**Hand-over after the visit: walking alien kit**

The customer is a consumer brand that sells science kits and has them made under contract. It wants a motorised six-legged walking alien robot that a child of eight or older builds and then watches walk. It should look like an armoured insect with claws. Volume is 50,000 kits a year.

What they need:
- Walks forward and backward and can be stopped, at 25 mm/s or more on a table or hard floor. After one metre it is no more than 300 mm off its line.
- Runs on two AA cells (3 V, each up to 14.5 × 50.5 mm), 12 hours a set.
- While walking, stays within 220 mm wide, 200 mm long and 190 mm high. At most 300 g with cells.
- Built by hand without glue, no joint needing more than 50 N, and comes apart again.
- Fits the brand's building system: 7 mm holes on a 10 mm pitch, each with a mouth about 8 mm wide and 1 mm deep, in layers of 10 mm. The powered unit must also serve the child's own models.
- Children will hold the legs while it runs. That must neither break it nor make it dangerously hot.
- Cells come out only with a tool, with no fastener that can get lost, and without taking the robot apart. A cell put in backwards must do no harm.
- Indoor use. EN 71-1, EN 62115 and ASTM F963 apply.

The maker is a general toy contractor with its own toolroom, plastics moulding, die casting, presswork, turning, cold heading, wire forming, plating, printing, board assembly and packing. It buys motors, switches, cells and fasteners from catalogues.

---

**One motor, six feet**

At the 300 g limit the robot weighs 2.9 N. It has to walk both ways but not steer, so one motor can drive all the legs. The question is how.

A crank for each leg is the obvious layout. At 40 mm spacing, three 40-tooth gears of module 1 would mesh directly, but neighbours turn opposite ways and their feet would push against each other. Idlers cure that at five gears a side, and each leg still needs a guide to keep it upright.

I prefer one crank a side. The middle leg sits on the crank pin. The front and rear legs rock on fixed pivots 40 mm either side of the middle, pulled by two links from the middle leg. Count the freedoms: seven bars and eight pins leave 3 × 6 − 16 = 2, so the middle leg could flop. A tie between the two links makes eight bars and ten pins, 3 × 7 − 20 = 1. Now the crank alone sets every foot. All three links are the same five-hole rod, with 40 mm between end holes.

The right side is the left one turned end for end, with its crank half a turn away, so the feet step as two alternating tripods. The sides aren't mirror images and don't stride alike. I correct that at the rear claws, which turn on their pegs in 22.5° steps: the left is set two steps round, the right one.

**How much crank**

The throw is one hole pitch, 10 mm. With the full weight on one crank pin at full lever, the crank needs about 2.9 × 10 = 29 mN m. A throw of 20 mm would need 59, which is practically the stall torque below.

The motor is a brushed 130 size with a slow winding: 3,500 rpm idle, 3.6 mN m and 0.52 A at stall. Three spur stages, 10:28, 10:28 and 10:36, give 28.2:1, so the cranks idle at 3,500 / 28.2 = 124 rpm, or 122 behind cells and fuse. A common 10,000 rpm winding would need 81:1 for the same pace, so much larger wheels or a fourth stage. A worm would save stages, but it locks, and a child who turns a leg by hand would load its teeth. Spur gears turn back.

Above an idle current of 0.04 A the motor gives about 7.5 mN m per ampere. Through three meshes of 90 % that is 7.5 × 28.2 × 0.73, or about 155 mN m per ampere at the cranks. At the fuse's holding current of 0.25 A I have 32 mN m. At stall, where cells and fuse limit the current to about 0.44 A, I have 62. I estimate 13 on average in walking, which takes 0.12 A; I allow 0.13.

The gears have module 0.5. Acetal and nylon alternate along the train, so every mesh pairs unlike plastics. The two compound gears run on fixed 2 mm steel pins. The output is a 2.5 mm square steel shaft pressed into a hub at each end. Square and cross socket both repeat every quarter turn, so the two sockets line up whichever way the hubs go on.

**Five layers from the box outward**

The motor box is 49.8 × 29.8 × 90 mm. A 50.5 mm cell won't lie across a box five pitches wide, so the cells stand upright side by side in the back, with the motor below them and the gears at its end. Sockets on the front and sides and two pegs on top let the box serve other models.

Outward from it come frame rods, then posts and crank gears, then legs, links and ties, at 30, 40, 50, 60 and 70 mm from the middle. Each piece is 9.8 thick, which leaves 0.2 between layers. The upper frame rods pin to the box. The lower ones are joined by two cross rods, before and behind it, and carry the cross axles through their middle holes. The middle claws stand on a spacer, one layer further out than the others.

The front shell sits on a curved rod at 45°. The rear one sits on a flat rod carried by two dual rods that lean 40°. The same shell serves both.

**Two kinds of joint**

A child must feel which pin turns and which holds. Joint pins are 6.8 mm in 7 mm holes, with slit ends and 7.65 mm lips that snap into the far mouth. Anchor pins are 6.9 mm tubes with three ribs over 7.08 mm, so only the ribs grip. A full ring with the same interference would have to stretch the hole all round. I estimate 25 N for an anchor pin, 33 for a claw and 44 for the two-peg piece that carries a claw. That holds only if core pins and ribs are trimmed to 0.02 mm on first shots.

**Making it**

At 50,000 kits, the loose building pieces are all injection moulded: ABS for rods, shells and claws, acetal for pins, axles and crank gears. The plain rods part at mid-thickness, with core pins from both halves meeting in the holes and pockets between holes to keep sections thin. Cross rods, dual rods and claws need slides. The curved rod is awkward: its pegs stand at 45° to its slides, so their bores are drilled afterwards. Contacts are stamped from 0.2 mm stainless spring strip, gear pins are cold headed, and the output shaft is sawn from drawn square bar.

Motor, switch, keyed plugs, screws and a brass insert are bought.

**Cells, wires and small fingers**

At each plus pole the cap reaches a low tongue between plastic shoulders. A reversed cell's flat end stops on the shoulders and makes no contact. The lid slides down 7 mm and comes out below the rear shell. Its M2 screw has a waisted shank, so it stays in the lid, and it sits 14.4 mm off centre so that a driver passes beside the shell's nose.

Four leads run inside the box to a small board with a resettable fuse and a reversing slide switch, whose middle position is stop. The fuse isn't in the model yet. The cells' leads have 44 mm of slack, so the rear case can lie beside the front one while they are plugged in. A partition keeps a wire poked through a side socket from bridging the two solder tabs.

**Order of building**

In the factory, the gears go into cradles in the front case and their pins are pressed home. Motor, output and board follow, then the plugs, the rear case and three screws. The child adds upper rods, axles, lower frame, posts, dual rods, crank gears, legs, links and ties, then the shells. Cells and lid go in last, as at every change.

**Against the brief**

- Width: met, 2 × (60 + 4.9 + 1 + 30) = 192 mm of 220. Length: met, about 155 mm standing and 170 of 200 with front and rear feet at full reach. Height: met, about 165 mm standing and at most 96 above the leg pivots + 76 below = 172 of 190.
- Mass: to be tested. I estimate 270 g, 30 g under the limit.
- Speed: to be tested. I expect 22 mm a turn at 96 rpm, 35 mm/s.
- Straightness: to be tested. I estimate up to 0.5° a turn; over 45 turns that is 23°, or about 200 mm off line. With equal rear claw settings it would circle, so the instructions must show the steps clearly.
- Twelve hours: to be tested. It takes 12 × 0.13 = 1.6 Ah, within a good alkaline cell.
- Forward, backward and stop: met by the switch's three positions; the gait itself is to be tested.
- Building system and use in other models: met, with 7 mm holes at 10 mm, mouths 7.85 × 1 mm, 10 mm layers and 15 sockets on the box.
- Hand forces: to be tested. A rod or shell pushed square onto two anchor pins takes 2 × 25 = 50 N, right at the limit; one end at a time takes half. If it proves more, the ribs must be lower. The joint pins' force, in and out, is still to be worked out; their lips ramp both ways, so they come apart.
- Held legs: to be tested. Stall current is too low to be sure of tripping the fuse, so the winding must stand 0.44² × 5.8 = 1.1 W. I estimate 70 °C at the motor's can. There is no clutch, so the strength of teeth, hubs and axles at 62 mN m has to be worked out. Should the case get too hot, the fuse must trip below 0.44 A.
- Cells behind a tool, captive screw, change without dismantling, reversed cell: met. A 1.7 mm hole holds the M2 thread, and the 6.2 mm gap between shoulders passes only the cap.
- Cell size: met, 29.3 mm of width for 2 × 14.5, and 49.8 between shoulders and stops for 50.5 − 1.2.
- Toy standards: to be tested.

Three more weaknesses remain. The body pitches from about 3° nose up to 10° down as it walks. Only the grip of the two pins in the box's sides keeps the rear shell from falling back. That stays open: their grip after creep must be worked out, or the dual rods given a stop. The curved rod costs an extra operation.

design.py (build123d, millimetres) builds the pieces and their assembly, and ends with product, the parts list, where each made piece names the folder of its shop programs. Its other words: bodies: what moves as one, the first standing still; joins: how the copies of a body hold; joints: a tree, each at 0 in the pose drawn; stops: copies that meet at the end of a range; loops: pins that close a linkage; couples: gears, screws, belts and cables; cables: drawn only; order: each copy with the way it comes from, and how far; show: about six seconds of the product at work; yearly: how many are made in a year; spec: the ratings, loads, sizes and flows of such a product; drives: what moves each axis; balances: it walks, flies, swims or balances. Part 1 of 2:

FILE: design.py
"""Alien Insectoid-Bot: a six-legged walker of snap-together rods, driven by one motor box.

In the robot's frame x runs across to its left, y to the tail, z up. Places in the side view are complex numbers y + zj,
counted from the middle of the frame at the height of the leg pivots.
"""

import cmath
import functools
import math

from build123d import *


# Building system
PITCH = 10
GAP = 0.2  # between neighbouring layers
ROD = PITCH - GAP
FLAT_ROD = ROD / 2
DRAFT, ROUND_DRAFT, CORE_DRAFT = 0.6, 0.9, 1.5
SLOPE = math.tan(math.radians(DRAFT))
WALL = 1.0
BORE = 7
MOUTH, MOUTH_DEPTH = 7.85, 1  # leaves the least wall that ABS fills
SOCKET_DEPTH, END_HOLE = 4.9, 8
LAND = 2.9  # the plain part of a hole, back from the depth that a peg reaches
TAPER = math.tan(math.radians(CORE_DRAFT))  # of the rest of a hole
WEB = 1.2
POCKET_FROM = 1.9  # the pockets between two holes begin this far off the rod's middle
BARREL, BARREL_FLATS = 9.4, 9
PEG, PEG_BORE, PEG_LENGTH = 6.9, 5.1, 4.8
# Only three ribs along a peg are tight in the bore, and its thin wall springs out of round under them: an anchor pin goes in or
# out with 25 N, a claw with 33, a converter's pair of pegs with 44. Core pins and ribs are trimmed to 0.02 on first shots
PEG_RIBS, PEG_RIB, PEG_GRIP, PAIR_GRIP = 3, 1.5, 0.08, 0.05
LEAD_IN = 0.3
PIN, PIN_LIP, COLLAR = 6.8, 7.65, 7.6
SLIT, SLIT_DEPTH = 2, 8.2
GATE_STUB = 0.5  # the most that a mould's gate leaves; where something runs past, a flat, a notch or end room takes it
GATE_FLAT = COLLAR / 2 - GATE_STUB
CROSS, CROSS_RIB, CROSS_PLAY = 5.6, 1.9, 0.1  # cross axle
AXLE_BARB, AXLE_SLIT, AXLE_RELIEF = 6.4, (2.8, 6.4), (6.5, 1.5)  # the crank gear clicks onto the axle's forked end with 20 N, and off with 30
AXLE_SUNK = 0.6  # the axle ends inside the crank gear, so that the middle leg passes over it with all end play taken up
CONVERTER_PLATE, CLAW_PEG = 1, 8
SPLINES, SPLINE = 16, (3.65, 4.05, 1.1)  # root, tip and length of the teeth that set a claw in steps of 22.5 degrees
CURVE_RADIUS, CURVE_HOLES, CURVE_POCKET = 20, (45, 135), (8, 73)
DRILL_POINT = PEG_BORE / 2 / math.tan(math.radians(118 / 2))

# Layers, from the middle of the robot outward
FRAME_X, POST_X, LEG_X, LINK_X, TIE_X = (k * PITCH for k in range(3, 8))

# Frame and linkage
PIVOT_HEIGHT = 68.8
NOSE_DOWN, ROLL = 6.3, -1.7
PIVOT = 4 * PITCH
CRANK_AXIS, THROW = -PITCH * 1j, PITCH
LINK = 4 * PITCH
TIE_AT = 3 * PITCH
LEG_TOP, LEG_FOOT = 4 * PITCH, 1.5 * PITCH
MIDDLE_TOP, MIDDLE_LOW, MIDDLE_FOOT = 5 * PITCH, 3 * PITCH, PITCH / 2
CRANK_ANGLE = {"left": -90, "right": 90}
CROSS_ROD_Y = 2 * PITCH
# The two linkages are no mirror images. The right rear claw is set one tooth short of the left one, so that both sides stride alike
REAR_CLAW_TEETH = {"left": -2, "right": 1}
FRONT_BAR = (-2 + 4j) * PITCH
FRONT_LEAN, REAR_LEAN = 45, 40
STAY_PIN = 3j * PITCH

# Crank gear
CRANK_TEETH, CRANK_MODULE = 40, 1
CRANK_RIM, CRANK_FACE, CRANK_LAND, CRANK_ROOT = 14, 16, 4, 18.3
CRANK_WEB, CRANK_HUB = 1.6, 8.2
STUD, STUD_BORE, STUD_AT = 5, 3, 9

# Claw: x outward, y up, z from the hollow face to the closed one
CLAW_ROOT, CLAW_BORE_DEPTH = 10, 8.4
CLAW_OUTER, CLAW_INNER = (-14 - 1j, 44), (-17 - 4.5j, 38.3)  # centre and radius of the finger's two arcs
CLAW_TIP, CLAW_APEX = 2, 25
CLAW_HOLLOW = ((26, 7.5), (8, 14.5), (-5, 18.8), (-18, 22.6), (-30, 25), (-46, 27.4))  # y, z of the open face
CLAW_BACK = ((23, 25, 0.85), (8, 24.9, 0.5), (-3, 26.6, 0.12))  # y, z under the apex, and the back's slope along x
CLAW_KNUCKLE = ((-6, 28), (-8, 30.2))
CLAW_TOE = ((-20, 31.5), (-46, 32.6))
CLAW_SWEEP = 1.8  # slope of the arm's closed face
CLAW_WALL, CLAW_RIB = 1.2, 1.0
CLAW_ARM_RIB = 18.5
CLAW_RIB_ANGLES = (1.5, -19, -40)

# Shell: x across, y toward the nose, z up from the tubes' ends. A row gives y, then x and z of the crest's edge,
# the rail's foot, the rail's inner and outer edge and the crease, then x of the rim.
SHELL_ROWS = (
    (-17, (3.8, 16.1), (7.2, 13.8), (7.5, 15), (11, 14.2), (15.5, 4.2), 17.7),
    (-8, (3.8, 17.4), (8.4, 15.8), (8.7, 17.3), (12.7, 16.2), (21.2, 4.2), 23.4),
    (4, (3.8, 19.3), (10.3, 17.6), (10.6, 18.9), (14.6, 17.5), (29, 4.3), 31.2),
    (10, (3.8, 20), (10.8, 17.3), (11.1, 18.3), (16.5, 16.2), (32.8, 4.3), 35),
    (30, (3.8, 17.5), (11.4, 13.7), (11.8, 15.2), (14.5, 14.2), (26.5, 4.3), 28.4),
    (33, (3.8, 14.6), (9, 13.4), (10, 13.4), (13.5, 13.2), (25.6, 4.3), 27.4),
    (42, (3.8, 10.4), (8, 10.4), (10, 10.4), (13.5, 9.6), (22.8, 4.3), 24.5),
    (47, (3.8, 8.2), (8, 8.2), (10, 8.2), (13, 7.7), (17, 5.4), 20.7),
    (53, (3.8, 5.7), (7, 5.7), (8.5, 6.4), (11, 6.1), (12.4, 5.4), 14.8),
    (66, (2.5, 2.3), (3.5, 2.3), (3.9, 3.7), (6.5, 3.6), (8.6, 3.1), 11),
    (73.6, (4, 1.5), (5.5, 1.5), (5.9, 2), (7, 2), (8.2, 1.7), 9.1),
)
SHELL_WALL = 1.6
SHELL_WINDOWS = (
    ((12.7, -10.4), (18.1, -7.2), (19.5, -3), (14.3, -1.5)),
    ((16.2, 3), (20.7, 4.6), (29.5, 10.2), (26.1, 20.4), (22, 17), (17.3, 10.9)),
    ((16, 23), (21, 24), (24, 27.7), (22.5, 32)),
    ((7.1, 14.1), (11.6, 11.4), (12, 25.7), (13.8, 29.4), (20, 37.8), (16.8, 42.5), (14.7, 44), (7.4, 29.2)),
    ((8.4, 43.9), (11.2, 48.2), (5.4, 67), (3, 63), (4.2, 58)),
)
SHELL_BROW = ((0.6, 55.5), (5.7, 38.8), (3.4, 32))  # half of the window above the nose
SHELL_TAIL = ((3.7, -8.2), (8.9, -6.5), (7.7, -16), (8.6, -16.7), (11.5, -14.8), (20.2, -10.1), (26, -9.6), (26, -21))
TUBE, NOSE_RING = 10.9, 10.4
TUBE_GRID, NOSE_TUBE = 2 * PITCH, 6 * PITCH
TUBE_TOP_BORE = 8
SHELL_RINGS = ((0, 13.4, -1.0, 0.6), (TUBE_GRID, 13.6, -0.75, -0.15))  # y, height, and slope along x and y
NOSE_HEIGHT = 5.2

# Motor box
BOX_SIDE, BOX_FACE, BOX_TOP, BOX_BOTTOM = 25 - GAP / 2, 15 - GAP / 2, 65, -25
BOX_PARTING = 5
SEAM_Z, SEAM_WIDTH, SEAM_DEPTH = 57, 0.6, 0.35  # the line round the box under its top
BOX_WALL, BOX_CORNER, BOX_EDGE = 1.4, 3, 0.6
ROOM_SIDE, ROOM_FACE = BOX_SIDE - BOX_WALL, BOX_FACE - BOX_WALL
FRONT_SOCKETS = ((0, 0), *((x, z) for x in (-2 * PITCH, 2 * PITCH) for z in (2 * PITCH, 4 * PITCH)))
SIDE_SOCKETS = (-PITCH + PITCH * 1j, PITCH + PITCH * 1j, STAY_PIN - PITCH, STAY_PIN, STAY_PIN + PITCH)
SLEEVE, PIN_ROOM = 3.45, 3.75  # depth of the side sockets, which are open behind, and half the room for a pin's end there
SOCKET_BACK = BOX_SIDE - SLEEVE
SOCKET_BOSS = 4.6
RIB = 1.3
PLAY = 0.1
SCREW_PILOT, SCREW_CLEAR, SCREW_HEAD, SCREW_BOSS, SCREW_WELL, PILOT_DEPTH = 1.7, 2.4, 4.7, 4.4, 6.8, 8.7
FOOT_SCREWS, FOOT_SEAT = ((-7, -19.8), (7, -19.8)), -3.3

# Gear train, 28.2 to 1
MODULE, SHIFT, BACKLASH = 0.5, 0.3, 0.08
PINION_TEETH, WHEEL_TEETH, OUTPUT_TEETH = 10, 28, 36
STAGE = MODULE * (PINION_TEETH + WHEEL_TEETH) / 2
LAST_STAGE = MODULE * (PINION_TEETH + OUTPUT_TEETH) / 2
MOTOR_AXIS, SECOND_Y = 1.2 + 0.7j, -5.9
GEAR_PIN, GEAR_PIN_LENGTH, GEAR_BORE, GEAR_HUB = 2, 13.5, 2.2, 3.9
PIN_GRIP, SHAFT_GRIP = 0.02, 0.08  # in ABS; in acetal and PA6
PIN_KNURL, PIN_POINT = 1.3, 0.4  # the point finds a gear's bore from 0.5 off its middle
GEAR_FROM, GEAR_TO = 12.95, 22.7  # a compound gear is gated on its outer end
PIN_STOP, PIN_RIB, PIN_FLOOR = 10.1, (11.55, 12.85), BOX_SIDE - GAP - GEAR_PIN_LENGTH
FIRST_WHEEL, SECOND_WHEEL, OUTPUT_WHEEL = (13.8, 15.5), (16.5, 18.1), (18.6, 22)  # the second wheel clears the motor's shaft with its end play
CRADLES, CRADLE, CRADLE_TOP = (13.5, 22.4), 4.3, 0.8  # a gear's hubs lie in these until its pin is in, and then run 0.2 clear of them
SQUARE, SQUARE_GRIP = 2.5, 0.06  # each of its four ways into a hub lines the two cross sockets up
HUB_FROM, HUB_STEP, HUB_NECK, HUB, HUB_FLANGE = 13, 19, 5.4, 7.6, 10
HUB_FLOOR, HUB_FLANGE_X = 19.9, (22, 23.3)
SHAFT_LENGTH = 2 * HUB_STEP - 0.3  # the longest shaft just bottoms in both hubs

# Motor of the 130 size
MOTOR_FACE, MOTOR_LENGTH, MOTOR_D, MOTOR_FLATS = 6.3, 25, 20.1, 15.1
MOTOR_NOSE, MOTOR_TAIL = (6.15, 1.7), (9.9, 2.3)
MOTOR_SHAFT, MOTOR_SHAFT_OUT, MOTOR_OVERALL = 2, 9.4, 38
MOTOR_TAB, MOTOR_TAB_AT = (1.5, 0.3, 2.5), (-7, 3)
SADDLE_X, SHELF_X, GEAR_ROOF = -11, -16, 1.2 + 17j

# Battery bay for two IEC LR6 (AA) cells
CELL_D, CELL_LENGTH, CELL_CAP = 14.3, 50.3, (5.1, 1.2)
BAY_X, CELL_STEP, CELL_Y = -4.3, 14.6, 6.1
BAY_HALF, BAY_ENDS, BAY_FLOOR = 14.8, (9.3, 63.6), -1.2
CELL_X = (BAY_X - CELL_STEP / 2, BAY_X + CELL_STEP / 2)
BAY_SHRINK = (ROOM_FACE - BAY_FLOOR) * SLOPE
BAY_SCREW = (BAY_X, 45)
SIGN, SIGN_BAR, SIGN_AT, SIGN_DEPTH, CELL_SIGN = 5, 1.2, 14, 0.25, (8, 38)  # a sunk outline of each cell, with + and - standing in it
NOTCH_Z, NOTCH_FLOOR = (17.5, 28.2), 2.5  # beside the cells, for a finger

# Contacts
STRIP, STRIP_RADIUS, CONTACT_HALF, CONTACT_HEIGHT, CONTACT_CORNER = 0.2, 0.8, 6.45, 14.5, 0.5
CONTACT_SLOT, CONTACT_LIP = 0.8, 0.8
BARB, BARB_AT = 0.25, (2, 4)
# At minus a folded leaf, 5.2 high when free, presses 3 N on the shortest cell (49.5) and 5 N on the longest (50.5). Stops end its travel at 910 MPa.
LEAF, LEAF_TIP, LEAF_ROOT, LEAF_LENGTH, LEAF_ANGLE, LEAF_FREE = 9.6, 4, 13.4, 9.5, 171.5, 12
LEAF_STOP, LEAF_STOP_TO = 2.6, 5
# At plus a low tongue lies 0.4 behind shoulders that only the cell's cap passes.
TONGUE, TONGUE_ROOT, TONGUE_LENGTH, TONGUE_GAP, TONGUE_ANGLE, TONGUE_FREE = 5, 13.2, 7.7, 0.6, 3, 4.5
CAP_WAY = 6.2
TAB, TAB_ROOT, TAB_LENGTH, TAB_ANGLE, TAB_HOLE, TAB_HOLE_AT, TAB_WINDOW = 3.2, -1.6, 3.8, 45, 1.5, 2.3, 3.6
PARTITION_TOP = 15  # of the wall between the two solder tabs

# Sliding lid and its captive screw
LID_HALF, LID_Z, LID_SLIDE = 19.3, (8.3, 63.5), 7
LID_TABS, LID_TAB = (23.3, 55), 5
LID_SCREW, LID_THREAD, LID_PITCH = (14.4, 32), 2, 0.4
LID_SCREW_HEAD, LID_SCREW_WAIST, LID_SCREW_LENGTH, LID_SCREW_THREAD = (4, 1.6), 1.5, 8, 3
LID_SCREW_HOLE = 1.7  # the thread is driven through it once, and then can't fall back out
LID_SEAT = BOX_FACE - LID_SCREW_HEAD[1] - GAP
LID_BOSS_END = LID_SEAT - WEB - LID_SCREW_THREAD - GAP  # the undone thread draws right back into the boss
INSERT, INSERT_LENGTH = 3, 4

# Switch and its board
SWITCH_Y, SWITCH_SIZE, SWITCH_TRAVEL = -7.9, (16, 7, 6), 3
SWITCH_PINS, SWITCH_PIN, SWITCH_HOLE = (4, 3.4), 0.8, 1.1
LEVER, LEVER_HEIGHT = 3, 4
BOARD_SIZE, BOARD_Z, BOARD_GUIDE = (40, 10.6, 1.6), 54.2, 1.5
HEADER_X, HEADER_PITCH, HEADER_PIN, HEADER_HOLE = 11.5, 2, 0.6, 0.8  # JST PH, two ways
HEADER_SIZE, PLUG_NOSE, PLUG_GRIP, PLUG_KEY, MATED = (4.5, 5.9, 6), (3.3, 4.8, 4.9), 0.04, 1.6, 8
SLIDER_PLATE, SLIDER_KNOB, OVERTRAVEL = (22, 8, 1.2), (8, 5.6, 5.7), 0.5
SWITCH_TOP = BOARD_Z + BOARD_SIZE[2] + SWITCH_SIZE[2]


# ---------------------------------------------------------------- linkage and gear centres

def heading(a, b):
    return math.degrees(cmath.phase(b - a))


def polar(length, angle):
    return cmath.rect(length, math.radians(angle))


def polar_point(radius, angle):
    point = polar(radius, angle)
    return point.real, point.imag, 0


def meet(a, from_a, b, from_b):
    """The place at these distances from a and b, left of the line from a to b."""
    span = abs(b - a)
    along = (from_a**2 - from_b**2 + span**2) / (2 * span)
    return a + (b - a) / span * complex(along, math.sqrt(from_a**2 - along**2))


def linkage(crank_angle):
    """The pins of one side. The middle leg leans until the tie link spans the lower and the upper link."""
    crank, low, high = CRANK_AXIS + polar(THROW, crank_angle), 80, 105
    for _ in range(50):
        lean = (low + high) / 2
        top, waist = crank + polar(MIDDLE_TOP, lean), crank + polar(MIDDLE_LOW, lean)
        lead, trail = meet(-PIVOT, LEG_TOP, waist, LINK), meet(top, LINK, PIVOT, LEG_TOP)
        tie_low, tie_high = lead + (waist - lead) * TIE_AT / LINK, top + (trail - top) * TIE_AT / LINK
        low, high = (lean, high) if abs(tie_high - tie_low) > LINK else (low, lean)
    return dict(crank=crank, top=top, waist=waist, lead=lead, trail=trail, tie_low=tie_low, tie_high=tie_high)


def meshed(driver, angle, teeth, follower, follower_teeth):
    """The angle at which the follower has a gap for the driver's tooth."""
    line = heading(driver, follower)
    return line + 180 + (180 - (angle - line) * teeth) / follower_teeth


SECOND_AXIS = CRANK_AXIS + complex(SECOND_Y, math.sqrt(LAST_STAGE**2 - SECOND_Y**2))
FIRST_AXIS = meet(SECOND_AXIS, STAGE, MOTOR_AXIS, STAGE)
SECOND_ANGLE = meshed(CRANK_AXIS, CRANK_ANGLE["left"], OUTPUT_TEETH, SECOND_AXIS, PINION_TEETH)
FIRST_ANGLE = meshed(SECOND_AXIS, SECOND_ANGLE, WHEEL_TEETH, FIRST_AXIS, PINION_TEETH)
PINION_ANGLE = meshed(FIRST_AXIS, FIRST_ANGLE, WHEEL_TEETH, MOTOR_AXIS, PINION_TEETH)
PINS = {side: linkage(angle) for side, angle in CRANK_ANGLE.items()}


# ---------------------------------------------------------------- shared outlines and features

UP = (Align.CENTER, Align.CENTER, Align.MIN)
DOWN = (Align.CENTER, Align.CENTER, Align.MAX)


def pad(x0, x1, y0, y1, corner=0):
    with BuildSketch() as outline:
        with Locations(((x0 + x1) / 2, (y0 + y1) / 2)):
            if corner:
                RectangleRounded(abs(x1 - x0), abs(y1 - y0), corner)
            else:
                Rectangle(abs(x1 - x0), abs(y1 - y0))
    return outline.sketch


def disc(x, y, diameter):
    with BuildSketch() as outline:
        with Locations((x, y)):
            Circle(diameter / 2)
    return outline.sketch


def shape(corners):
    with BuildSketch() as outline:
        Polygon(*corners, align=None)
    return outline.sketch


def both_sides(half):
    """The corners of an outline from those of its +x half."""
    return [*half, *((-x, y) for x, y in reversed(half))]


def drawn(outline, z0, z1, angle=DRAFT):
    """An outline drawn from z0 to z1, narrowing by the mould's draft."""
    way, prisms = (0, 0, math.copysign(1, z1 - z0)), []
    for face in outline.faces():
        with BuildPart() as prism:
            extrude(face.moved(Pos(Z=z0)), amount=abs(z1 - z0), dir=way)
            if angle:
                draft(prism.faces() - prism.faces().filter_by(Axis.Z), Plane((0, 0, z0), z_dir=way), angle)
        prisms += prism.solids()
    return Part(prisms)


def along_y(outline, y0, y1, angle=DRAFT):
    """The same for an outline in x and z, drawn from y0 to y1."""
    return drawn(outline, -y0, -y1, angle).moved(Location(Plane.XZ))


def along_x(place, diameter, x0, x1):
    """A cylinder across the robot."""
    return Solid.make_cylinder(diameter / 2, abs(x1 - x0), Plane((min(x0, x1), place.real, place.imag), z_dir=(1, 0, 0)))


def turned(profile):
    """A body of revolution about z from its corners (radius, z)."""
    with BuildPart() as body:
        with BuildSketch(Plane.XZ):
            Polygon(*dict.fromkeys(profile), align=None)
        revolve(axis=Axis.Z)
    return body.part


def bore_profile(depth, reach=SOCKET_DEPTH):
    """A hole from its floor up to its mouth: a plain land for a peg that reaches this deep, and a drafted entry."""
    r, land = BORE / 2, min(reach - LAND, depth - 1)
    entry = max(PLAY, (land - MOUTH_DEPTH) * TAPER)
    return [(0, -depth), (r - max(depth - reach, 0) * TAPER, -depth), (r, -min(depth, reach)), (r, -land), (r + entry, -MOUTH_DEPTH)]


def hole_profile(depth, flare=MOUTH_DEPTH * TAPER):
    """The system's hole under z = 0, with its wider mouth."""
    return [*bore_profile(depth), (MOUTH / 2 - flare, -MOUTH_DEPTH), (MOUTH / 2, 0)]


def socket(depth=SOCKET_DEPTH, **form):
    """Sinks that hole at the current locations."""
    add(turned([*hole_profile(depth, **form), (MOUTH / 2, PLAY), (0, PLAY)]), mode=Mode.SUBTRACT)


@functools.cache
def peg(length=PEG_LENGTH, grip=PEG_GRIP):
    """The system's hollow peg with its ribs, standing on z = 0. It draws along its axis."""
    crest, inner, root = (BORE + grip) / 2, PEG_BORE / 2, length + PLAY - LAND
    with BuildPart() as relief:
        add(turned([(PEG / 2 + length * SLOPE, 0), (BORE, 0), (BORE, length), (PEG / 2, length)]))
        with PolarLocations(0, PEG_RIBS, 90):
            Box(2 * BORE, PEG_RIB, 3 * length, align=(Align.MIN, Align.CENTER, Align.CENTER), mode=Mode.SUBTRACT)
    with BuildPart() as part:
        add(turned([(crest + root * SLOPE, 0), (crest, root), (crest, length - LEAD_IN - PLAY), (crest - LEAD_IN, length), (inner, length), (inner - length * SLOPE, 0)]))
        add(relief.part, mode=Mode.SUBTRACT)
    return part.part


def splines(play=0.0):
    """The teeth on a converter, or with play the grooves in a claw."""
    return shape([polar_point(SPLINE[k % 2] + play, k * 180 / SPLINES)[:2] for k in range(2 * SPLINES)])


def cross(across, rib):
    with BuildSketch() as outline:
        Rectangle(across + 1, rib)
        Rectangle(rib, across + 1)
        Circle(across / 2, mode=Mode.INTERSECT)
    return outline.sketch


def cross_socket():
    return cross(CROSS + CROSS_PLAY, CROSS_RIB + CROSS_PLAY)


def teeth(count, module, shift=0.0, addendum=1.0, root=None):
    """The outline of a spur gear with 20 degree involute teeth, one of them on +x."""
    pressure, pitch = math.radians(20), module * count / 2
    base, tip = pitch * math.cos(pressure), pitch + module * (addendum + shift)
    root = root or pitch - module * (1.25 - shift)
    half = (module * (math.pi / 2 + 2 * shift * math.tan(pressure)) - BACKLASH / 2) / (2 * pitch)

    def flank(radius, tooth, side):
        roll = math.acos(min(base / radius, 1))
        point = cmath.rect(radius, 2 * math.pi * tooth / count + side * (half + math.tan(pressure) - pressure - math.tan(roll) + roll))
        return point.real, point.imag

    foot = max(base, root)
    rise = (foot, (foot + tip) / 2, tip)
    edges = []
    for k in range(count):
        up, down = [flank(r, k, -1) for r in rise], [flank(r, k, 1) for r in reversed(rise)]
        edges += [Edge.make_three_point_arc(*up), Edge.make_line(up[-1], down[0]), Edge.make_three_point_arc(*down)]
        gap = [down[-1], *([flank(root, k, 1), flank(root, k + 1, -1)] if root < foot else []), flank(foot, k + 1, -1)]
        edges += [Edge.make_line(a, b) for a, b in zip(gap, gap[1:])]
    return Face(Wire(edges))


def pinion_teeth():
    return teeth(PINION_TEETH, MODULE, SHIFT, addendum=0.8)


def between_holes():
    """The two pockets between neighbouring holes of a rod."""
    with BuildSketch() as pockets:
        Rectangle(PITCH, MOUTH)
        Rectangle(PITCH, 2 * POCKET_FROM, mode=Mode.SUBTRACT)
        with GridLocations(PITCH, 0, 2, 1):
            Circle(PITCH / 2, mode=Mode.SUBTRACT)
    return pockets.sketch


def barrel_pockets(x0, x1, half_width, top):
    """The pockets on both faces of a cube that has a hole along x: they leave the hole's barrel and a web."""
    with BuildPart() as pockets:
        add(drawn(pad(x0, x1, -half_width, half_width), top, 2.6))
        add(along_x(0j, BARREL, x0 - 1, x1 + 1), mode=Mode.SUBTRACT)
        mirror(about=Plane.XY)
    return pockets.part


# ---------------------------------------------------------------- rods

def rod(holes, rounded=False, thickness=ROD, length=None):
    """A rod along x with its holes along z, parted in the middle of its thickness."""
    with BuildPart() as part:
        with BuildSketch():
            if rounded:
                SlotOverall(holes * PITCH, PITCH)
            else:
                Rectangle((length or holes) * PITCH - GAP, PITCH)
        extrude(amount=thickness / 2, taper=ROUND_DRAFT if rounded else DRAFT)
        with Locations((0, 0, thickness / 2)), GridLocations(PITCH, 0, holes, 1):
            socket(thickness / 2)
        with GridLocations(PITCH, 0, holes - 1, 1):
            add(drawn(between_holes(), thickness / 2, WEB / 2, CORE_DRAFT), mode=Mode.SUBTRACT)
        mirror(about=Plane.XY)
    return part.part


def make_frame_rod():
    return rod(9)


def make_link_rod():
    return rod(5)


def make_leg_rod():
    return rod(7, rounded=True)


def make_short_rod():
    return rod(3, rounded=True)


def make_flat_rod():
    return rod(7, rounded=True, thickness=FLAT_ROD)


def make_cross_rod():
    end = (5 * PITCH - GAP) / 2
    with BuildPart() as part:
        add(rod(3, length=5))
        for way in (1, -1):
            with Locations(Plane((way * end, 0, 0), z_dir=(way, 0, 0))):
                socket(END_HOLE)
            add(barrel_pockets(*sorted((way * (end - 2 * WALL), way * (end - ROD + WALL))), MOUTH / 2, ROD / 2), mode=Mode.SUBTRACT)
    return part.part


def make_dual_rod():
    """Three holes along z, two along y and a peg on its end."""
    end = (5 * PITCH - GAP) / 2
    with BuildSketch() as recess:
        Rectangle(2 * PITCH, ROD - 2 * WEB)
        with GridLocations(2 * PITCH, 0, 2, 1):
            Circle(PITCH / 2, mode=Mode.SUBTRACT)
    with BuildPart() as hollow:
        add(drawn(recess.sketch, PITCH / 2, 2.4))
        Cylinder(BARREL / 2, PITCH, rotation=(90, 0, 0), mode=Mode.SUBTRACT)
        mirror(about=Plane.XY)
    with BuildPart() as part:
        for way in (1, -1):
            add(along_y(pad(-end, end, -PITCH / 2, PITCH / 2), 0, way * ROD / 2))
        with Locations(*(Plane((x, 0, way * PITCH / 2), z_dir=(0, 0, way)) for x in (-2 * PITCH, 0, 2 * PITCH) for way in (1, -1))):
            socket(PITCH / 2)
        with GridLocations(2 * PITCH, 0, 2, 1):
            add(hollow.part, mode=Mode.SUBTRACT)
        with Locations(*(Plane((x, way * ROD / 2, 0), z_dir=(0, way, 0)) for x in (-PITCH, PITCH) for way in (1, -1))):
            socket(ROD / 2)
        with Locations(Plane((end - ROD / 2 * SLOPE, 0, 0), z_dir=(1, 0, 0))):
            add(peg())
    return part.part


def curve_pegs():
    return [Plane((x, PLAY, 0), x_dir=(1, 0, 0), z_dir=(0, -1, 0)) for x in (-CURVE_RADIUS, CURVE_RADIUS)]


def make_curved_rod():
    inner, outer, r = CURVE_RADIUS - ROD / 2, CURVE_RADIUS + ROD / 2, PEG_BORE / 2
    radial = [Plane(polar_point(outer, a), z_dir=polar_point(1, a)) for a in CURVE_HOLES]
    with BuildSketch() as band:
        Circle(outer)
        Circle(inner, mode=Mode.SUBTRACT)
        Rectangle(2 * outer, outer, align=(Align.CENTER, Align.MIN), mode=Mode.INTERSECT)
    with BuildSketch() as recess:
        Circle(outer - WEB)
        Circle(inner + WEB, mode=Mode.SUBTRACT)
        Polygon((0, 0), *(polar_point(2 * outer, a)[:2] for a in CURVE_POCKET), align=None, mode=Mode.INTERSECT)
        mirror(about=Plane.YZ)
    with BuildPart() as hollow:
        add(drawn(recess.sketch, ROD / 2, WEB, ROUND_DRAFT))
        with Locations(*radial):
            Cylinder(BARREL / 2, 3 * PITCH, mode=Mode.SUBTRACT)
    with BuildPart() as part:
        add(drawn(band.sketch, 0, ROD / 2, ROUND_DRAFT))
        add(hollow.part, mode=Mode.SUBTRACT)
        with Locations((0, CURVE_RADIUS, ROD / 2)):
            socket(ROD / 2)
        mirror(about=Plane.XY)
        with Locations(*radial):
            socket(ROD + 1)
        with Locations(*curve_pegs()):
            add(peg(NOSE_HEIGHT + PLAY))
            add(turned([(0, PLAY - DRILL_POINT), (r, PLAY), (r, PITCH), (0, PITCH)]), mode=Mode.SUBTRACT)  # the bore ends in a drill's point
    return part.part


# ---------------------------------------------------------------- pins, converter, axle, crank gear

def make_joint_pin():
    """Each lip is the pin's own circle set off to its prong's side, so it passes a hole once the prong has given 0.33. Both its flanks are ramps."""
    end, r, inner, rise = PITCH - GAP / 2, PIN / 2, PEG_BORE / 2, (PIN_LIP - PIN) / 2
    crest, foot = end - MOUTH_DEPTH - PLAY + rise, r - rise - PLAY / 2
    with BuildPart() as part:
        Cylinder(r, end, align=UP)
        Cylinder(COLLAR / 2, MOUTH_DEPTH, align=UP)
        with GridLocations(0, 2 * rise, 1, 2):
            add(turned([(0, crest - r + foot), (foot, crest - r + foot), (r, crest), (r, crest + PLAY), (foot, end), (0, end)]))
        Cone(inner - end * SLOPE, inner, end, align=UP, mode=Mode.SUBTRACT)
        with BuildSketch(Plane.YZ):
            with Locations((0, end)):
                SlotOverall(2 * SLIT_DEPTH, SLIT, rotation=90)
        extrude(amount=PIN_LIP, both=True, mode=Mode.SUBTRACT)
        extrude(pad(-COLLAR, COLLAR, GATE_FLAT, COLLAR), amount=MOUTH_DEPTH, mode=Mode.SUBTRACT)
        mirror(about=Plane.XY)
    return part.part


def make_anchor_pin():
    with BuildPart() as part:
        add(peg())
        with BuildSketch():
            Circle(COLLAR / 2)
            Circle(PEG / 2 - LEAD_IN, mode=Mode.SUBTRACT)
        extrude(amount=MOUTH_DEPTH + GAP / 2)
        mirror(about=Plane.XY)
    return part.part


def make_converter():
    with BuildPart() as part:
        with BuildSketch():
            SlotOverall(2 * PITCH, PITCH)
        extrude(amount=CONVERTER_PLATE, taper=DRAFT)
        with Locations((0, 0, CONVERTER_PLATE)):
            add(peg(CLAW_PEG))
        add(drawn(splines() - disc(0, 0, PEG), CONVERTER_PLATE, CONVERTER_PLATE + SPLINE[2], 0))
        with Locations(*(Plane((x, 0, 0), z_dir=(0, 0, -1)) for x in (-PITCH / 2, PITCH / 2))):
            add(peg(grip=PAIR_GRIP))
    return part.part


def make_motor_axle():
    """. Along z, with z = 0 in the middle of the frame rod, which shuts its collar in against the box.

    The crank gear slides on with play. The outer end is a fork whose barbs, ramped on both sides, spring out in the relief of the gear's outer face.
    """
    journal, r, point, barb = ROD / 2 - MOUTH_DEPTH - GAP, CROSS / 2, 2 * LEAD_IN, AXLE_BARB / 2
    low, gear_face = HUB_FLOOR + PLAY - FRAME_X, POST_X + ROD / 2 - FRAME_X
    high, catch = gear_face - AXLE_SUNK, gear_face - AXLE_RELIEF[1]
    with BuildPart() as part:
        extrude(Plane.XY.offset(low) * cross(PIN, CROSS_RIB), amount=high - low)
        add(turned([(0, low), (r - point, low), (r, low + point), (r, -PITCH / 2), (PIN, -PITCH / 2), (PIN, journal), (r, journal), (r, catch),
                    (barb, catch + LEAD_IN), (barb, catch + LEAD_IN + PLAY), (r - PLAY, high), (0, high)]), mode=Mode.INTERSECT)
        with BuildSketch(Plane.YZ):
            with Locations((0, high)):
                SlotOverall(2 * AXLE_SLIT[1], AXLE_SLIT[0], rotation=90)
        extrude(amount=CROSS, both=True, mode=Mode.SUBTRACT)
        with Locations(*((0, 0, way * (LAND - WALL)) for way in (1, -1))):
            Cylinder(PIN / 2, 2 * WALL)
        with Locations((0, 0, -PITCH / 2)):
            Cylinder(COLLAR / 2, MOUTH_DEPTH - PLAY, align=UP)
        extrude(Plane.XY.offset(-PITCH / 2) * pad(-COLLAR, COLLAR, GATE_FLAT, COLLAR), amount=MOUTH_DEPTH - PLAY, mode=Mode.SUBTRACT)
    return part.part


def make_crank_gear():
    face, tip = ROD / 2, CRANK_MODULE * (CRANK_TEETH + 2) / 2
    with BuildPart() as recess:
        add(drawn(disc(0, 0, 2 * CRANK_RIM), face, CRANK_WEB / 2))
        for x, y, d in ((0, 0, CRANK_HUB), (THROW, 0, ROD), (-THROW, 0, ROD), (0, STUD_AT, STUD), (0, -STUD_AT, STUD)):
            add(drawn(disc(x, y, d), 0, face), mode=Mode.SUBTRACT)
    with BuildPart() as part:
        extrude(teeth(CRANK_TEETH, CRANK_MODULE, root=CRANK_FACE - 0.5), amount=face, both=True)
        add(turned([(0, -face), (CRANK_FACE + 1, -face), (tip - PLAY, -CRANK_LAND / 2), (tip - PLAY, CRANK_LAND / 2), (CRANK_FACE + 1, face), (0, face)]), mode=Mode.INTERSECT)
        add(turned([(0, -face), (CRANK_FACE, -face), (CRANK_ROOT, -CRANK_LAND / 4), (CRANK_ROOT, CRANK_LAND / 4), (CRANK_FACE, face), (0, face)]))
        add([recess.part, recess.part.mirror(Plane.XY)], mode=Mode.SUBTRACT)
        with Locations(*(Plane((x, 0, way * face), z_dir=(0, 0, way)) for x in (-THROW, THROW) for way in (1, -1))):
            socket(face)
        with Locations((0, STUD_AT), (0, -STUD_AT)):
            Hole(STUD_BORE / 2)
        extrude(cross_socket(), amount=face, both=True, mode=Mode.SUBTRACT)
        for way in (1, -1):
            add(drawn(cross(AXLE_RELIEF[0], CROSS_RIB + CROSS_PLAY + GAP), way * face, way * (face - AXLE_RELIEF[1]), 0), mode=Mode.SUBTRACT)
        arm, hub = (CROSS_RIB + CROSS_PLAY + GAP) / 2, CRANK_HUB / 2
        add(drawn(pad(arm, hub, arm, hub), face, face - GATE_STUB, 0), mode=Mode.SUBTRACT)
    return part.part


# ---------------------------------------------------------------- claw

CLAW_REACH = 60  # past the claw on every side


def across_claw(edges):
    """A side outline (y, z) drawn right across the claw."""
    side = Plane.YZ.offset(-CLAW_REACH) * Face(Wire(edges))
    return Solid.extrude(side, (2 * CLAW_REACH, 0, 0))


def lines(*points):
    return [Edge.make_line(a, b) for a, b in zip(points, points[1:])]


def claw_arm(inset=0.0):
    """The square root and the arm that rises from it at 45 degrees, as far as the finger's outer arc."""
    (centre, radius), half, lean, far = CLAW_OUTER, PITCH / 2, inset * math.sqrt(2), CLAW_REACH / 2
    start = CLAW_ROOT + inset
    root = [] if inset else [(0, half), (0, -half)]
    with BuildSketch() as outline:
        Polygon((start, -half + lean + inset), (CLAW_ROOT + far, far - half + lean), (CLAW_ROOT + far, far + half - lean), (start, half - lean + inset), *root, align=None)
        add(disc(centre.real, centre.imag, 2 * (radius - inset)), mode=Mode.INTERSECT)
    return outline.sketch


def claw_finger(inset=0.0):
    """The crescent under the arm, with its round tip."""
    (outer, big), (inner, small) = CLAW_OUTER, CLAW_INNER
    tip = meet(outer, big - CLAW_TIP, inner, small + CLAW_TIP)
    out_end, in_end, r = heading(outer, tip), heading(inner, tip), CLAW_TIP - inset
    back = [outer + polar(big - inset, a) for a in (25, 0, out_end)]
    belly = [inner + polar(small + inset, a) for a in (in_end, 0, 25)]
    with BuildSketch() as outline:
        with BuildLine():
            for arc in (back, (back[-1], tip + polar(r, out_end - 90), belly[0]), belly):
                ThreePointArc(*((p.real, p.imag) for p in arc))
            Line(*((p.real, p.imag) for p in (belly[-1], back[0])))
        make_face()
        with Locations(Location((CLAW_ROOT, -PITCH / 2), 45)):
            Rectangle(CLAW_REACH, CLAW_REACH, align=(Align.MIN, Align.MIN), mode=Mode.SUBTRACT)
    return outline.sketch


def claw_arm_zone():
    """Root and arm, seen from the hollow side; the finger lies below the arm's lower wall."""
    far = CLAW_REACH / 2
    corner = (CLAW_ROOT + 9, 9 - PITCH / 2)
    return shape([(CLAW_ROOT + far, far - PITCH / 2), (-far, far - PITCH / 2), (-far, -PITCH), (corner[0] - 2, -PITCH), corner])


@functools.cache
def claw_open_side(sink=0.0):
    """All that lies beyond the claw's hollow face."""
    edge = [(y, z + sink) for y, z in CLAW_HOLLOW]
    root, far = -ROD / 2 + sink, CLAW_REACH / 2
    with BuildPart() as arm:
        with BuildSketch(Plane.XZ):
            Polygon((-far, root), (CLAW_ROOT, root), (CLAW_ROOT + far, root + far), (-far, root + far), align=None)
        extrude(amount=CLAW_REACH, both=True)
        extrude(claw_arm_zone(), amount=CLAW_REACH, both=True, mode=Mode.INTERSECT)
    with BuildPart() as beyond:
        add(across_claw([Edge.make_spline(edge), *lines(edge[-1], (-CLAW_REACH, edge[-1][1]), (-CLAW_REACH, -far), (CLAW_REACH, -far), (CLAW_REACH, edge[0][1]), edge[0])]))
        add(arm.part, mode=Mode.SUBTRACT)
    return beyond.part


def claw_closed_side(wall=0.0):
    """All that lies beyond the claw's closed face, or beyond the floor of its pockets."""
    far, (y, z, _) = CLAW_REACH * 0.7, CLAW_BACK[-1]
    x0, x1 = CLAW_ROOT + 4, CLAW_ROOT + 22
    knuckle, toe = [(y, z - wall), *((a, b - wall) for a, b in CLAW_KNUCKLE)], [(a, b - wall) for a, b in CLAW_TOE]
    with BuildPart() as beyond:
        for at, height, slope in CLAW_BACK:
            with BuildSketch(Plane.XZ.offset(-at)):
                Polygon(*((x, height - wall + slope * (x - CLAW_APEX)) for x in (x0, x1)), (x1, far), (x0, far), align=None)
        loft()
        start = (y + 2, z - wall + 2)
        add(across_claw([*lines(start, knuckle[0]), Edge.make_three_point_arc(*knuckle), Edge.make_three_point_arc(knuckle[-1], *toe), *lines(toe[-1], (toe[-1][0], far), (start[0], far), start)]))
        foot, root = CLAW_ROOT + wall, ROD / 2
        with BuildSketch(Plane.XZ.offset(PITCH)):
            Polygon((-1, root), (foot, root), (foot + (far - root) / CLAW_SWEEP, far), (-1, far), align=None)
        with BuildPart(mode=Mode.PRIVATE) as sweep:
            extrude(beyond.pending_faces.pop(), amount=-far)
            extrude(claw_arm_zone(), amount=far, mode=Mode.INTERSECT)
        add(sweep.part)
    return beyond.part


@functools.cache
def claw_pockets():
    centre, half = CLAW_OUTER[0], CLAW_RIB / 2
    with BuildSketch() as pockets:
        add(claw_finger(CLAW_WALL))
        with Locations(*(Location((centre.real, centre.imag), angle) for angle in CLAW_RIB_ANGLES)):
            add(pad(3 * PITCH, 5 * PITCH, -half, half), mode=Mode.SUBTRACT)
        add(claw_arm(CLAW_WALL))
        add(pad(CLAW_ARM_RIB - half, CLAW_ARM_RIB + half, 0, 2 * PITCH), mode=Mode.SUBTRACT)
    with BuildPart() as hollow:
        add(drawn(pockets.sketch, -ROD / 2, CLAW_TOE[-1][1]))
        add(claw_closed_side(CLAW_WALL + 0.3), mode=Mode.SUBTRACT)
    return hollow.part


def claw_hole(outside=PLAY):
    """The bore in the root, along x, with grooves for the converter's teeth."""
    profile = bore_profile(CLAW_BORE_DEPTH, CLAW_PEG + PLAY)
    r = profile[-1][0] + MOUTH_DEPTH * TAPER
    with BuildPart() as hole:
        add(turned([*profile, (r, 0), (r, outside), (0, outside)]))
        add(drawn(splines(PLAY / 2), -SPLINE[2] - PLAY, outside, 0))
    return hole.part.moved(Location(Plane((0, 0, 0), x_dir=(0, 1, 0), z_dir=(-1, 0, 0))))


def claw_root_pockets():
    """The pockets on both faces of the root leave an eight-sided barrel round the bore."""
    half = MOUTH / 2 - PLAY
    with BuildPart() as pockets:
        add(drawn(pad(CLAW_WALL, CLAW_ROOT - WALL, -half, half), ROD / 2, POCKET_FROM))
        with BuildSketch(Plane.YZ):
            RegularPolygon(BARREL_FLATS / 2, 8, major_radius=False, rotation=180 / 8)
        extrude(amount=CLAW_ROOT, mode=Mode.SUBTRACT)
        mirror(about=Plane.XY)
    return pockets.part


@functools.cache
def make_left_claw():
    with BuildSketch() as outline:
        add([claw_arm(), claw_finger()])
    with BuildPart() as part:
        add(drawn(outline.sketch, -ROD / 2, CLAW_TOE[-1][1] + 1))
        add(claw_open_side(), mode=Mode.SUBTRACT)
        add(claw_closed_side(), mode=Mode.SUBTRACT)
        add(claw_pockets(), mode=Mode.SUBTRACT)
        add(claw_root_pockets(), mode=Mode.SUBTRACT)
        add(claw_hole(), mode=Mode.SUBTRACT)
    return part.part


def make_right_claw():
    with BuildPart() as part:
        add(make_left_claw())
        mirror(about=Plane.XY, mode=Mode.REPLACE)
    return part.part


# ---------------------------------------------------------------- shell

def dome(sections):
    """A faceted body through half sections (y, corners in x and z)."""
    return Solid.make_loft([Wire.make_polygon([(x, y, z) for x, z in both_sides(half)]) for y, half in sections], ruled=True)


@functools.cache
def shell_room():
    """The hollow under the dome, open at the tail."""
    w = SHELL_WALL
    sections = [(y, [(crest[0], crest[1] - w), (foot[0], foot[1] - w), (rail[0] - 0.5 * w, rail[1] - 1.25 * w), (crease[0] - 0.85 * w, crease[1] - 0.7 * w), (rim - 0.4 * w, -1)])
                for y, crest, foot, _, rail, crease, rim in SHELL_ROWS[:-1]]
    return dome([(sections[0][0] - 2, sections[0][1]), *sections])


def shell_windows():
    """The steel that forms the windows and the tail's edge; it widens upward."""
    outlines = [*SHELL_WINDOWS, *([(-x, y) for x, y in window] for window in SHELL_WINDOWS), both_sides(SHELL_BROW), both_sides(SHELL_TAIL)]
    return [drawn(shape(corners), 2 * PITCH + 1, -2) for corners in outlines]


SHELL_TUBES = (*((x, y) for x in (-TUBE_GRID, 0, TUBE_GRID) for y in (0, TUBE_GRID)), (0, NOSE_TUBE))


def shell_bores():
    """The upper part of each tall tube's bore."""
    return [drawn(disc(x, y, TUBE_TOP_BORE), 2 * PITCH + 1, NOSE_HEIGHT + PLAY, ROUND_DRAFT) for x, y in SHELL_TUBES[:-1]]


def make_shell():
    with BuildPart() as rings:
        for y, height, slope_x, slope_y in SHELL_RINGS:
            with BuildPart(mode=Mode.PRIVATE) as ring:
                add(drawn(disc(TUBE_GRID, y, TUBE), 0, 2 * PITCH + 1, ROUND_DRAFT))
                split(bisect_by=Plane((TUBE_GRID, y, height), z_dir=(-slope_x, -slope_y, 1)), keep=Keep.BOTTOM)
            add(ring.part)
        mirror(about=Plane.YZ)
        add(drawn(disc(0, NOSE_TUBE, NOSE_RING), 0, NOSE_HEIGHT, ROUND_DRAFT))
    with BuildPart() as room:
        add(shell_room())
        add([drawn(disc(x, y, TUBE), 2 * PITCH, 0, CORE_DRAFT) for x, y in SHELL_TUBES], mode=Mode.SUBTRACT)
    with BuildPart() as part:
        add(dome([(y, [*corners, (rim, 0)]) for y, *corners, rim in SHELL_ROWS]))
        add(shell_windows(), mode=Mode.SUBTRACT)
        add(rings.part)
        add(room.part, mode=Mode.SUBTRACT)
        add(shell_bores(), mode=Mode.SUBTRACT)
        with Locations(*(Plane((x, y, 0), z_dir=(0, 0, -1)) for x, y in SHELL_TUBES[:-1])):
            socket(NOSE_HEIGHT + PLAY, flare=PLAY)
        with Locations(Plane((0, NOSE_TUBE, 0), z_dir=(0, 0, -1)), Plane((0, NOSE_TUBE, NOSE_HEIGHT))):
            socket(NOSE_HEIGHT / 2)
    return part.part


# ---------------------------------------------------------------- motor box

def box_outline(inset=0.0):
    return pad(-BOX_SIDE + inset, BOX_SIDE - inset, BOX_BOTTOM + inset, BOX_TOP - inset, BOX_CORNER - inset)


def box_half(way):
    """The walls of the front (-1) or rear (1) half, open at the parting."""
    with BuildPart() as part:
        add(along_y(box_outline(), BOX_PARTING, way * BOX_FACE))
        fillet(part.faces().sort_by(Axis.Y)[0 if way < 0 else -1].edges(), BOX_EDGE)
        add(along_y(box_outline(BOX_WALL), BOX_PARTING, way * ROOM_FACE), mode=Mode.SUBTRACT)
        with BuildSketch(Plane.XY.offset(SEAM_Z)):
            Rectangle(4 * BOX_SIDE, 4 * BOX_FACE)
            add(pad(SEAM_DEPTH - BOX_SIDE, BOX_SIDE - SEAM_DEPTH, SEAM_DEPTH - BOX_FACE, BOX_FACE), mode=Mode.SUBTRACT)
        extrude(amount=SEAM_WIDTH / 2, both=True, mode=Mode.SUBTRACT)
    return part.part


def side_faces(places):
    return [Plane((way * BOX_SIDE, p.real, p.imag), z_dir=(way, 0, 0)) for p in places for way in (1, -1)]


def side_sockets(way):
    """Sinks the side sockets of the front (-1) or rear (1) half, and hollows its wall where a pin's end comes close."""
    places = [p for p in SIDE_SOCKETS if way * (p.real - BOX_PARTING) > 0]
    with Locations(*side_faces(places)):
        socket(SLEEVE + LEAD_IN)
    for z in {p.imag for p in places}:
        for side in (1, -1):
            room = pad(side * (BOX_SIDE - SOCKET_DEPTH + PLAY), side * SOCKET_BACK, z - PIN_ROOM, z + PIN_ROOM)
            add(along_y(room, way * (PITCH + PIN_ROOM), way * (ROOM_FACE - WEB), 0), mode=Mode.SUBTRACT)


def motor_seats(way):
    """A rib for the motor's nose and a saddle for its can, standing on the front (-1) or rear (1) wall.

    The battery bay's end wall lies on the can's flat and keeps it from turning.
    """
    y, z = MOTOR_AXIS.real, MOTOR_AXIS.imag
    with BuildPart() as ribs:
        add(along_y(pad(MOTOR_FACE, MOTOR_FACE + RIB + GAP, z - 4.7, z + 4.7), way * ROOM_FACE, y + way * PLAY / 2))
        add(along_x(MOTOR_AXIS, MOTOR_NOSE[0] + PLAY, MOTOR_FACE - 1, MOTOR_FACE + 2), mode=Mode.SUBTRACT)
        add(along_y(pad(SADDLE_X, SADDLE_X + RIB, z - 6, z + 6), way * ROOM_FACE, y + way * 8.5))
        add(along_x(MOTOR_AXIS, MOTOR_D + PLAY, SADDLE_X - 1, SADDLE_X + 2), mode=Mode.SUBTRACT)
    return ribs.part


BAY_OUTSIDE = (BAY_X - BAY_HALF - WALL, BAY_X + BAY_HALF + WALL)
BAY_BACK = BAY_FLOOR - WEB
BAY_REACH = -BAY_OUTSIDE[0]  # the lid's seat and the strip of the top wall that belongs to the rear half reach as far to both sides
SLOT_HALF = SLIDER_KNOB[0] / 2 + SWITCH_TRAVEL + OVERTRAVEL
KNOB_SIDE = SLIDER_KNOB[1] / 2 + GAP
HUB_SEAT, HUB_TONGUE = HUB + GAP, 10.4


def gear_pin_hole(axis, outside=BOX_SIDE):
    """Through the left wall, with a lead-in, and blind into the rib."""
    r, mouth = (GEAR_PIN - PIN_GRIP) / 2, LEAD_IN + PLAY
    hole = turned([(0, PIN_FLOOR), (r, PIN_FLOOR), (r, BOX_SIDE - mouth), (r + mouth, BOX_SIDE), (r + mouth, outside), (0, outside)])
    return hole.moved(Location(Plane((0, axis.real, axis.imag), z_dir=(1, 0, 0))))

def make_front_case():
    floor, inside = -ROOM_FACE, ROOM_SIDE + 0.5
    board_end, board_top = BOARD_SIZE[0] / 2 + GAP, BOARD_Z + BOARD_SIZE[2] + GAP
    with BuildPart() as part:
        add(box_half(-1))
        # backs of the pin sockets
        add(along_y(disc(*FRONT_SOCKETS[0], 2 * SOCKET_BOSS), floor, -BOX_FACE + SOCKET_DEPTH + WALL))
        for way in (1, -1):
            for _, z in FRONT_SOCKETS[1:3]:
                add(along_y(pad(way * (2 * PITCH - SOCKET_BOSS), way * inside, z - 5.5, z + 5.5), floor, -BOX_FACE + SOCKET_DEPTH + WALL))
            for z, top in ((PITCH, -PITCH + SOCKET_BOSS), (STAY_PIN.imag, BOX_PARTING)):
                add(along_y(pad(way * SOCKET_BACK, way * inside, z - 4.9, z + 4.9), floor, top))
            # guides of the switch board
            guide = [(board_end - BOARD_GUIDE, BOARD_Z - RIB), (inside, BOARD_Z - RIB), (inside, BOARD_Z), (board_end + RIB, BOARD_Z), (board_end + RIB, board_top + RIB),
                     (board_end - BOARD_GUIDE, board_top + RIB), (board_end - BOARD_GUIDE, board_top), (board_end, board_top), (board_end, BOARD_Z), (board_end - BOARD_GUIDE, BOARD_Z)]
            add(along_y(shape([(way * x, z) for x, z in guide]), floor, SWITCH_Y + 3))
        # seats of the motor and the gear pins, and screw bosses
        add(motor_seats(-1))
        # the pins' rib steps down beside the motor's pinion, which floats with the rotor's end play
        for low, top in ((SECOND_AXIS.imag - 3, FIRST_AXIS.real), (FIRST_AXIS.imag - 2.6, FIRST_AXIS.real + 2.4)):
            add(along_y(pad(*PIN_RIB, low, FIRST_AXIS.imag + 2.6), floor, top))
        add(along_y(pad(PIN_STOP, PIN_RIB[0] + WALL, SECOND_AXIS.imag - 2.5, FIRST_AXIS.imag + 2.1), floor, FIRST_AXIS.real))
        for (x, z), top in (*((at, FOOT_SEAT - WALL) for at in FOOT_SCREWS), (BAY_SCREW, BAY_BACK)):
            add(along_y(disc(x, z, SCREW_BOSS), floor, top))
            add(along_y(disc(x, z, SCREW_PILOT), top, floor), mode=Mode.SUBTRACT)
            add(along_y(disc(x, z, SCREW_PILOT), top, top - PILOT_DEPTH, 0), mode=Mode.SUBTRACT)
        # a shelf over the motor's can and a wall and roof round the gears keep solder tabs and leads off them
        shelf, roof = BAY_ENDS[0] - WALL, GEAR_ROOF.imag
        add(along_y(pad(SHELF_X, PIN_RIB[1], shelf, shelf + WEB), floor, BAY_BACK - PLAY))
        add(along_y(pad(*PIN_RIB, shelf, roof + WEB), floor, BAY_BACK - PLAY))
        add(along_y(pad(PIN_RIB[0], inside, roof, roof + RIB), floor, GEAR_ROOF.real))
        # a partition on the shelf keeps a wire that is poked through a socket from bridging the cells' two tabs
        add(along_y(pad(BAY_X - WEB / 2, BAY_X + WEB / 2, shelf, PARTITION_TOP), floor, BAY_BACK - PLAY))
        # cradles and pin holes of the two gears
        for axis in (FIRST_AXIS, SECOND_AXIS):
            for x0, x1 in ((PIN_RIB[1] - WALL, CRADLES[0]), (CRADLES[1], inside)):
                add(along_y(pad(x0, x1, axis.imag - CRADLE / 2 - GAP, axis.imag + CRADLE / 2 + GAP), floor, axis.real - CRADLE_TOP))
            add(along_x(axis, CRADLE, GEAR_FROM - PLAY, GEAR_TO + GATE_STUB + PLAY), mode=Mode.SUBTRACT)
            add(gear_pin_hole(axis), mode=Mode.SUBTRACT)
        # seats of the output hubs, notch for the battery bay and slot for the slider
        add(along_x(CRANK_AXIS, HUB_SEAT, -BOX_SIDE, BOX_SIDE), mode=Mode.SUBTRACT)
        for way in (1, -1):
            add(along_y(pad(way * (ROOM_SIDE - 1), way * (BOX_SIDE + 1), CRANK_AXIS.imag - HUB_TONGUE / 2, CRANK_AXIS.imag + HUB_TONGUE / 2), BOX_PARTING, 0), mode=Mode.SUBTRACT)
        add(along_y(pad(-BAY_REACH, BAY_REACH, BOX_TOP - 3, BOX_TOP + 1), BOX_PARTING, SWITCH_Y + KNOB_SIDE - PLAY), mode=Mode.SUBTRACT)
        add(along_y(pad(-SLOT_HALF - PLAY, SLOT_HALF + PLAY, BOX_TOP - 3, BOX_TOP + 1), BAY_BACK, SWITCH_Y - KNOB_SIDE), mode=Mode.SUBTRACT)
        with Locations(*(Plane((x, -BOX_FACE, z), z_dir=(0, -1, 0)) for x, z in FRONT_SOCKETS)):
            socket()
        side_sockets(-1)
    return part.part


# The bay's two ends, each with the way into the bay and the x of the plus and the minus pole there
BAY_POLES = ((BAY_ENDS[0], 1, CELL_X[1], CELL_X[0]), (BAY_ENDS[1], -1, CELL_X[0], CELL_X[1]))
SLOT_EDGE = CONTACT_HALF + BAY_SHRINK - 0.03
LIP_EDGE = SLOT_EDGE - WALL
TAB_REACH = SOCKET_BACK - GAP


def bay_outline():
    """The bay at its rim, with a T-slot for each contact. At a plus pole the slot's lips close in as shoulders."""
    (low, high), deep = BAY_ENDS, CONTACT_SLOT + CONTACT_LIP
    with BuildSketch() as outline:
        add(pad(BAY_X - BAY_HALF, BAY_X + BAY_HALF, low + deep, high - deep))
        for z, way, plus, minus in BAY_POLES:
            for x in (plus, minus):
                add(pad(x - SLOT_EDGE, x + SLOT_EDGE, z, z + way * CONTACT_SLOT))
            add(pad(plus - CAP_WAY / 2, plus + CAP_WAY / 2, z, z + way * (deep + 1)))
            add(pad(minus - LIP_EDGE, minus + LIP_EDGE, z, z + way * (deep + 1)))
        add(pad(*CELL_X, high, high - deep - 1))
    return outline.sketch


def leaf_stops():
    """Ramped pads on the outer lip at each minus pole: the cell meets them before the leaf can yield."""
    with BuildPart() as stops:
        for z, way, _, minus in BAY_POLES:
            side, foot, top = math.copysign(1, minus - BAY_X), z + way * (CONTACT_SLOT + GAP + GAP), z + way * (BAY_SHRINK + LEAF_STOP)
            with BuildSketch(Plane.YZ.offset(minus + side * LIP_EDGE)):
                Polygon((BAY_FLOOR - GAP, foot), (LEAF_STOP_TO + 4, foot), (LEAF_STOP_TO, top - way * PLAY), (BAY_FLOOR - GAP, top), align=None)
            extrude(amount=2 * WEB, dir=(side, 0, 0))
    return stops.part


def cell_signs():
    """The outline of each cell as it lies in the bay, less a + at its cap and a - at its other end."""
    (width, length), middle = CELL_SIGN, sum(BAY_ENDS) / 2
    with BuildSketch() as signs:
        for _, way, x, _ in BAY_POLES:
            plus, minus, end = middle - way * SIGN_AT, middle + way * SIGN_AT, middle - way * length / 2
            add(pad(x - width / 2, x + width / 2, end, end + way * length))
            add(pad(x - width / 4, x + width / 4, end, end - way * width / 4))
            for z in (plus, minus):
                add(pad(x - SIGN / 2, x + SIGN / 2, z - SIGN_BAR / 2, z + SIGN_BAR / 2), mode=Mode.SUBTRACT)
            add(pad(x - SIGN_BAR / 2, x + SIGN_BAR / 2, plus - SIGN / 2, plus + SIGN / 2), mode=Mode.SUBTRACT)
    return signs.sketch


def tab_ways():
    """For each of the lid's four tabs: its side, and the heights where its way begins, goes under the wall and ends."""
    half = LID_TAB / 2 + GAP
    return [(side, at - LID_SLIDE - half, at - LID_SLIDE + half, at + half) for at in LID_TABS for side in (1, -1)]


POCKET_X, POCKET_TOP = (BAY_X + BAY_HALF - WALL, BAY_REACH - WALL), LID_SCREW[1] + LID_SCREW_HEAD[0] / 2 + WEB + 2 * GAP


def rear_hollows():
    """What opens to the back: screw wells, the bay with its signs, the finger notch, the lid's recess, windows for its tabs and for the solder tabs, screw holes."""
    tab_slot, under_tab = BAY_ENDS[0] + BAY_SHRINK, ROOM_FACE - WEB - GAP
    return [
        *(along_y(disc(*at, SCREW_HEAD + 0.3), BOX_FACE, FOOT_SEAT) for at in FOOT_SCREWS),
        *(along_y(disc(*at, SCREW_CLEAR), FOOT_SEAT, FOOT_SEAT - WALL, 0) for at in FOOT_SCREWS),
        along_y(bay_outline(), ROOM_FACE, BAY_FLOOR) - leaf_stops(),
        along_y(cell_signs(), BAY_FLOOR, BAY_FLOOR - SIGN_DEPTH, 0),
        along_y(pad(*POCKET_X, NOTCH_Z[0], POCKET_TOP), ROOM_FACE, LID_BOSS_END),
        along_y(pad(*POCKET_X, *NOTCH_Z), ROOM_FACE, NOTCH_FLOOR),
        along_y(pad(-LID_HALF - PLAY, LID_HALF + PLAY, LID_Z[0] - LID_SLIDE - GAP, LID_Z[1] + GAP), BOX_FACE, ROOM_FACE, 0),
        *(along_y(pad(side * (LID_HALF - WEB - GAP), side * (LID_HALF + PLAY), start, end), BOX_FACE, under_tab, 0) for side, start, _, end in tab_ways()),
        *(along_y(pad(side * LID_HALF, side * SOCKET_BACK, start, under), BOX_FACE, under_tab, 0) for side, start, under, _ in tab_ways()),
        *(along_y(pad(x - TAB / 2 - GAP, x + TAB / 2 + GAP, tab_slot, tab_slot + TAB_WINDOW), BAY_FLOOR, BAY_BACK, 0) for x in CELL_X),
        along_y(disc(*BAY_SCREW, SCREW_CLEAR), BAY_FLOOR, BAY_BACK, 0),
        along_y(disc(*LID_SCREW, INSERT), LID_BOSS_END, LID_BOSS_END - INSERT_LENGTH - WALL, 0),
    ]


def top_pegs():
    return [Plane((x, 0, BOX_TOP - GAP / 2)) for x in (-PITCH, PITCH)]
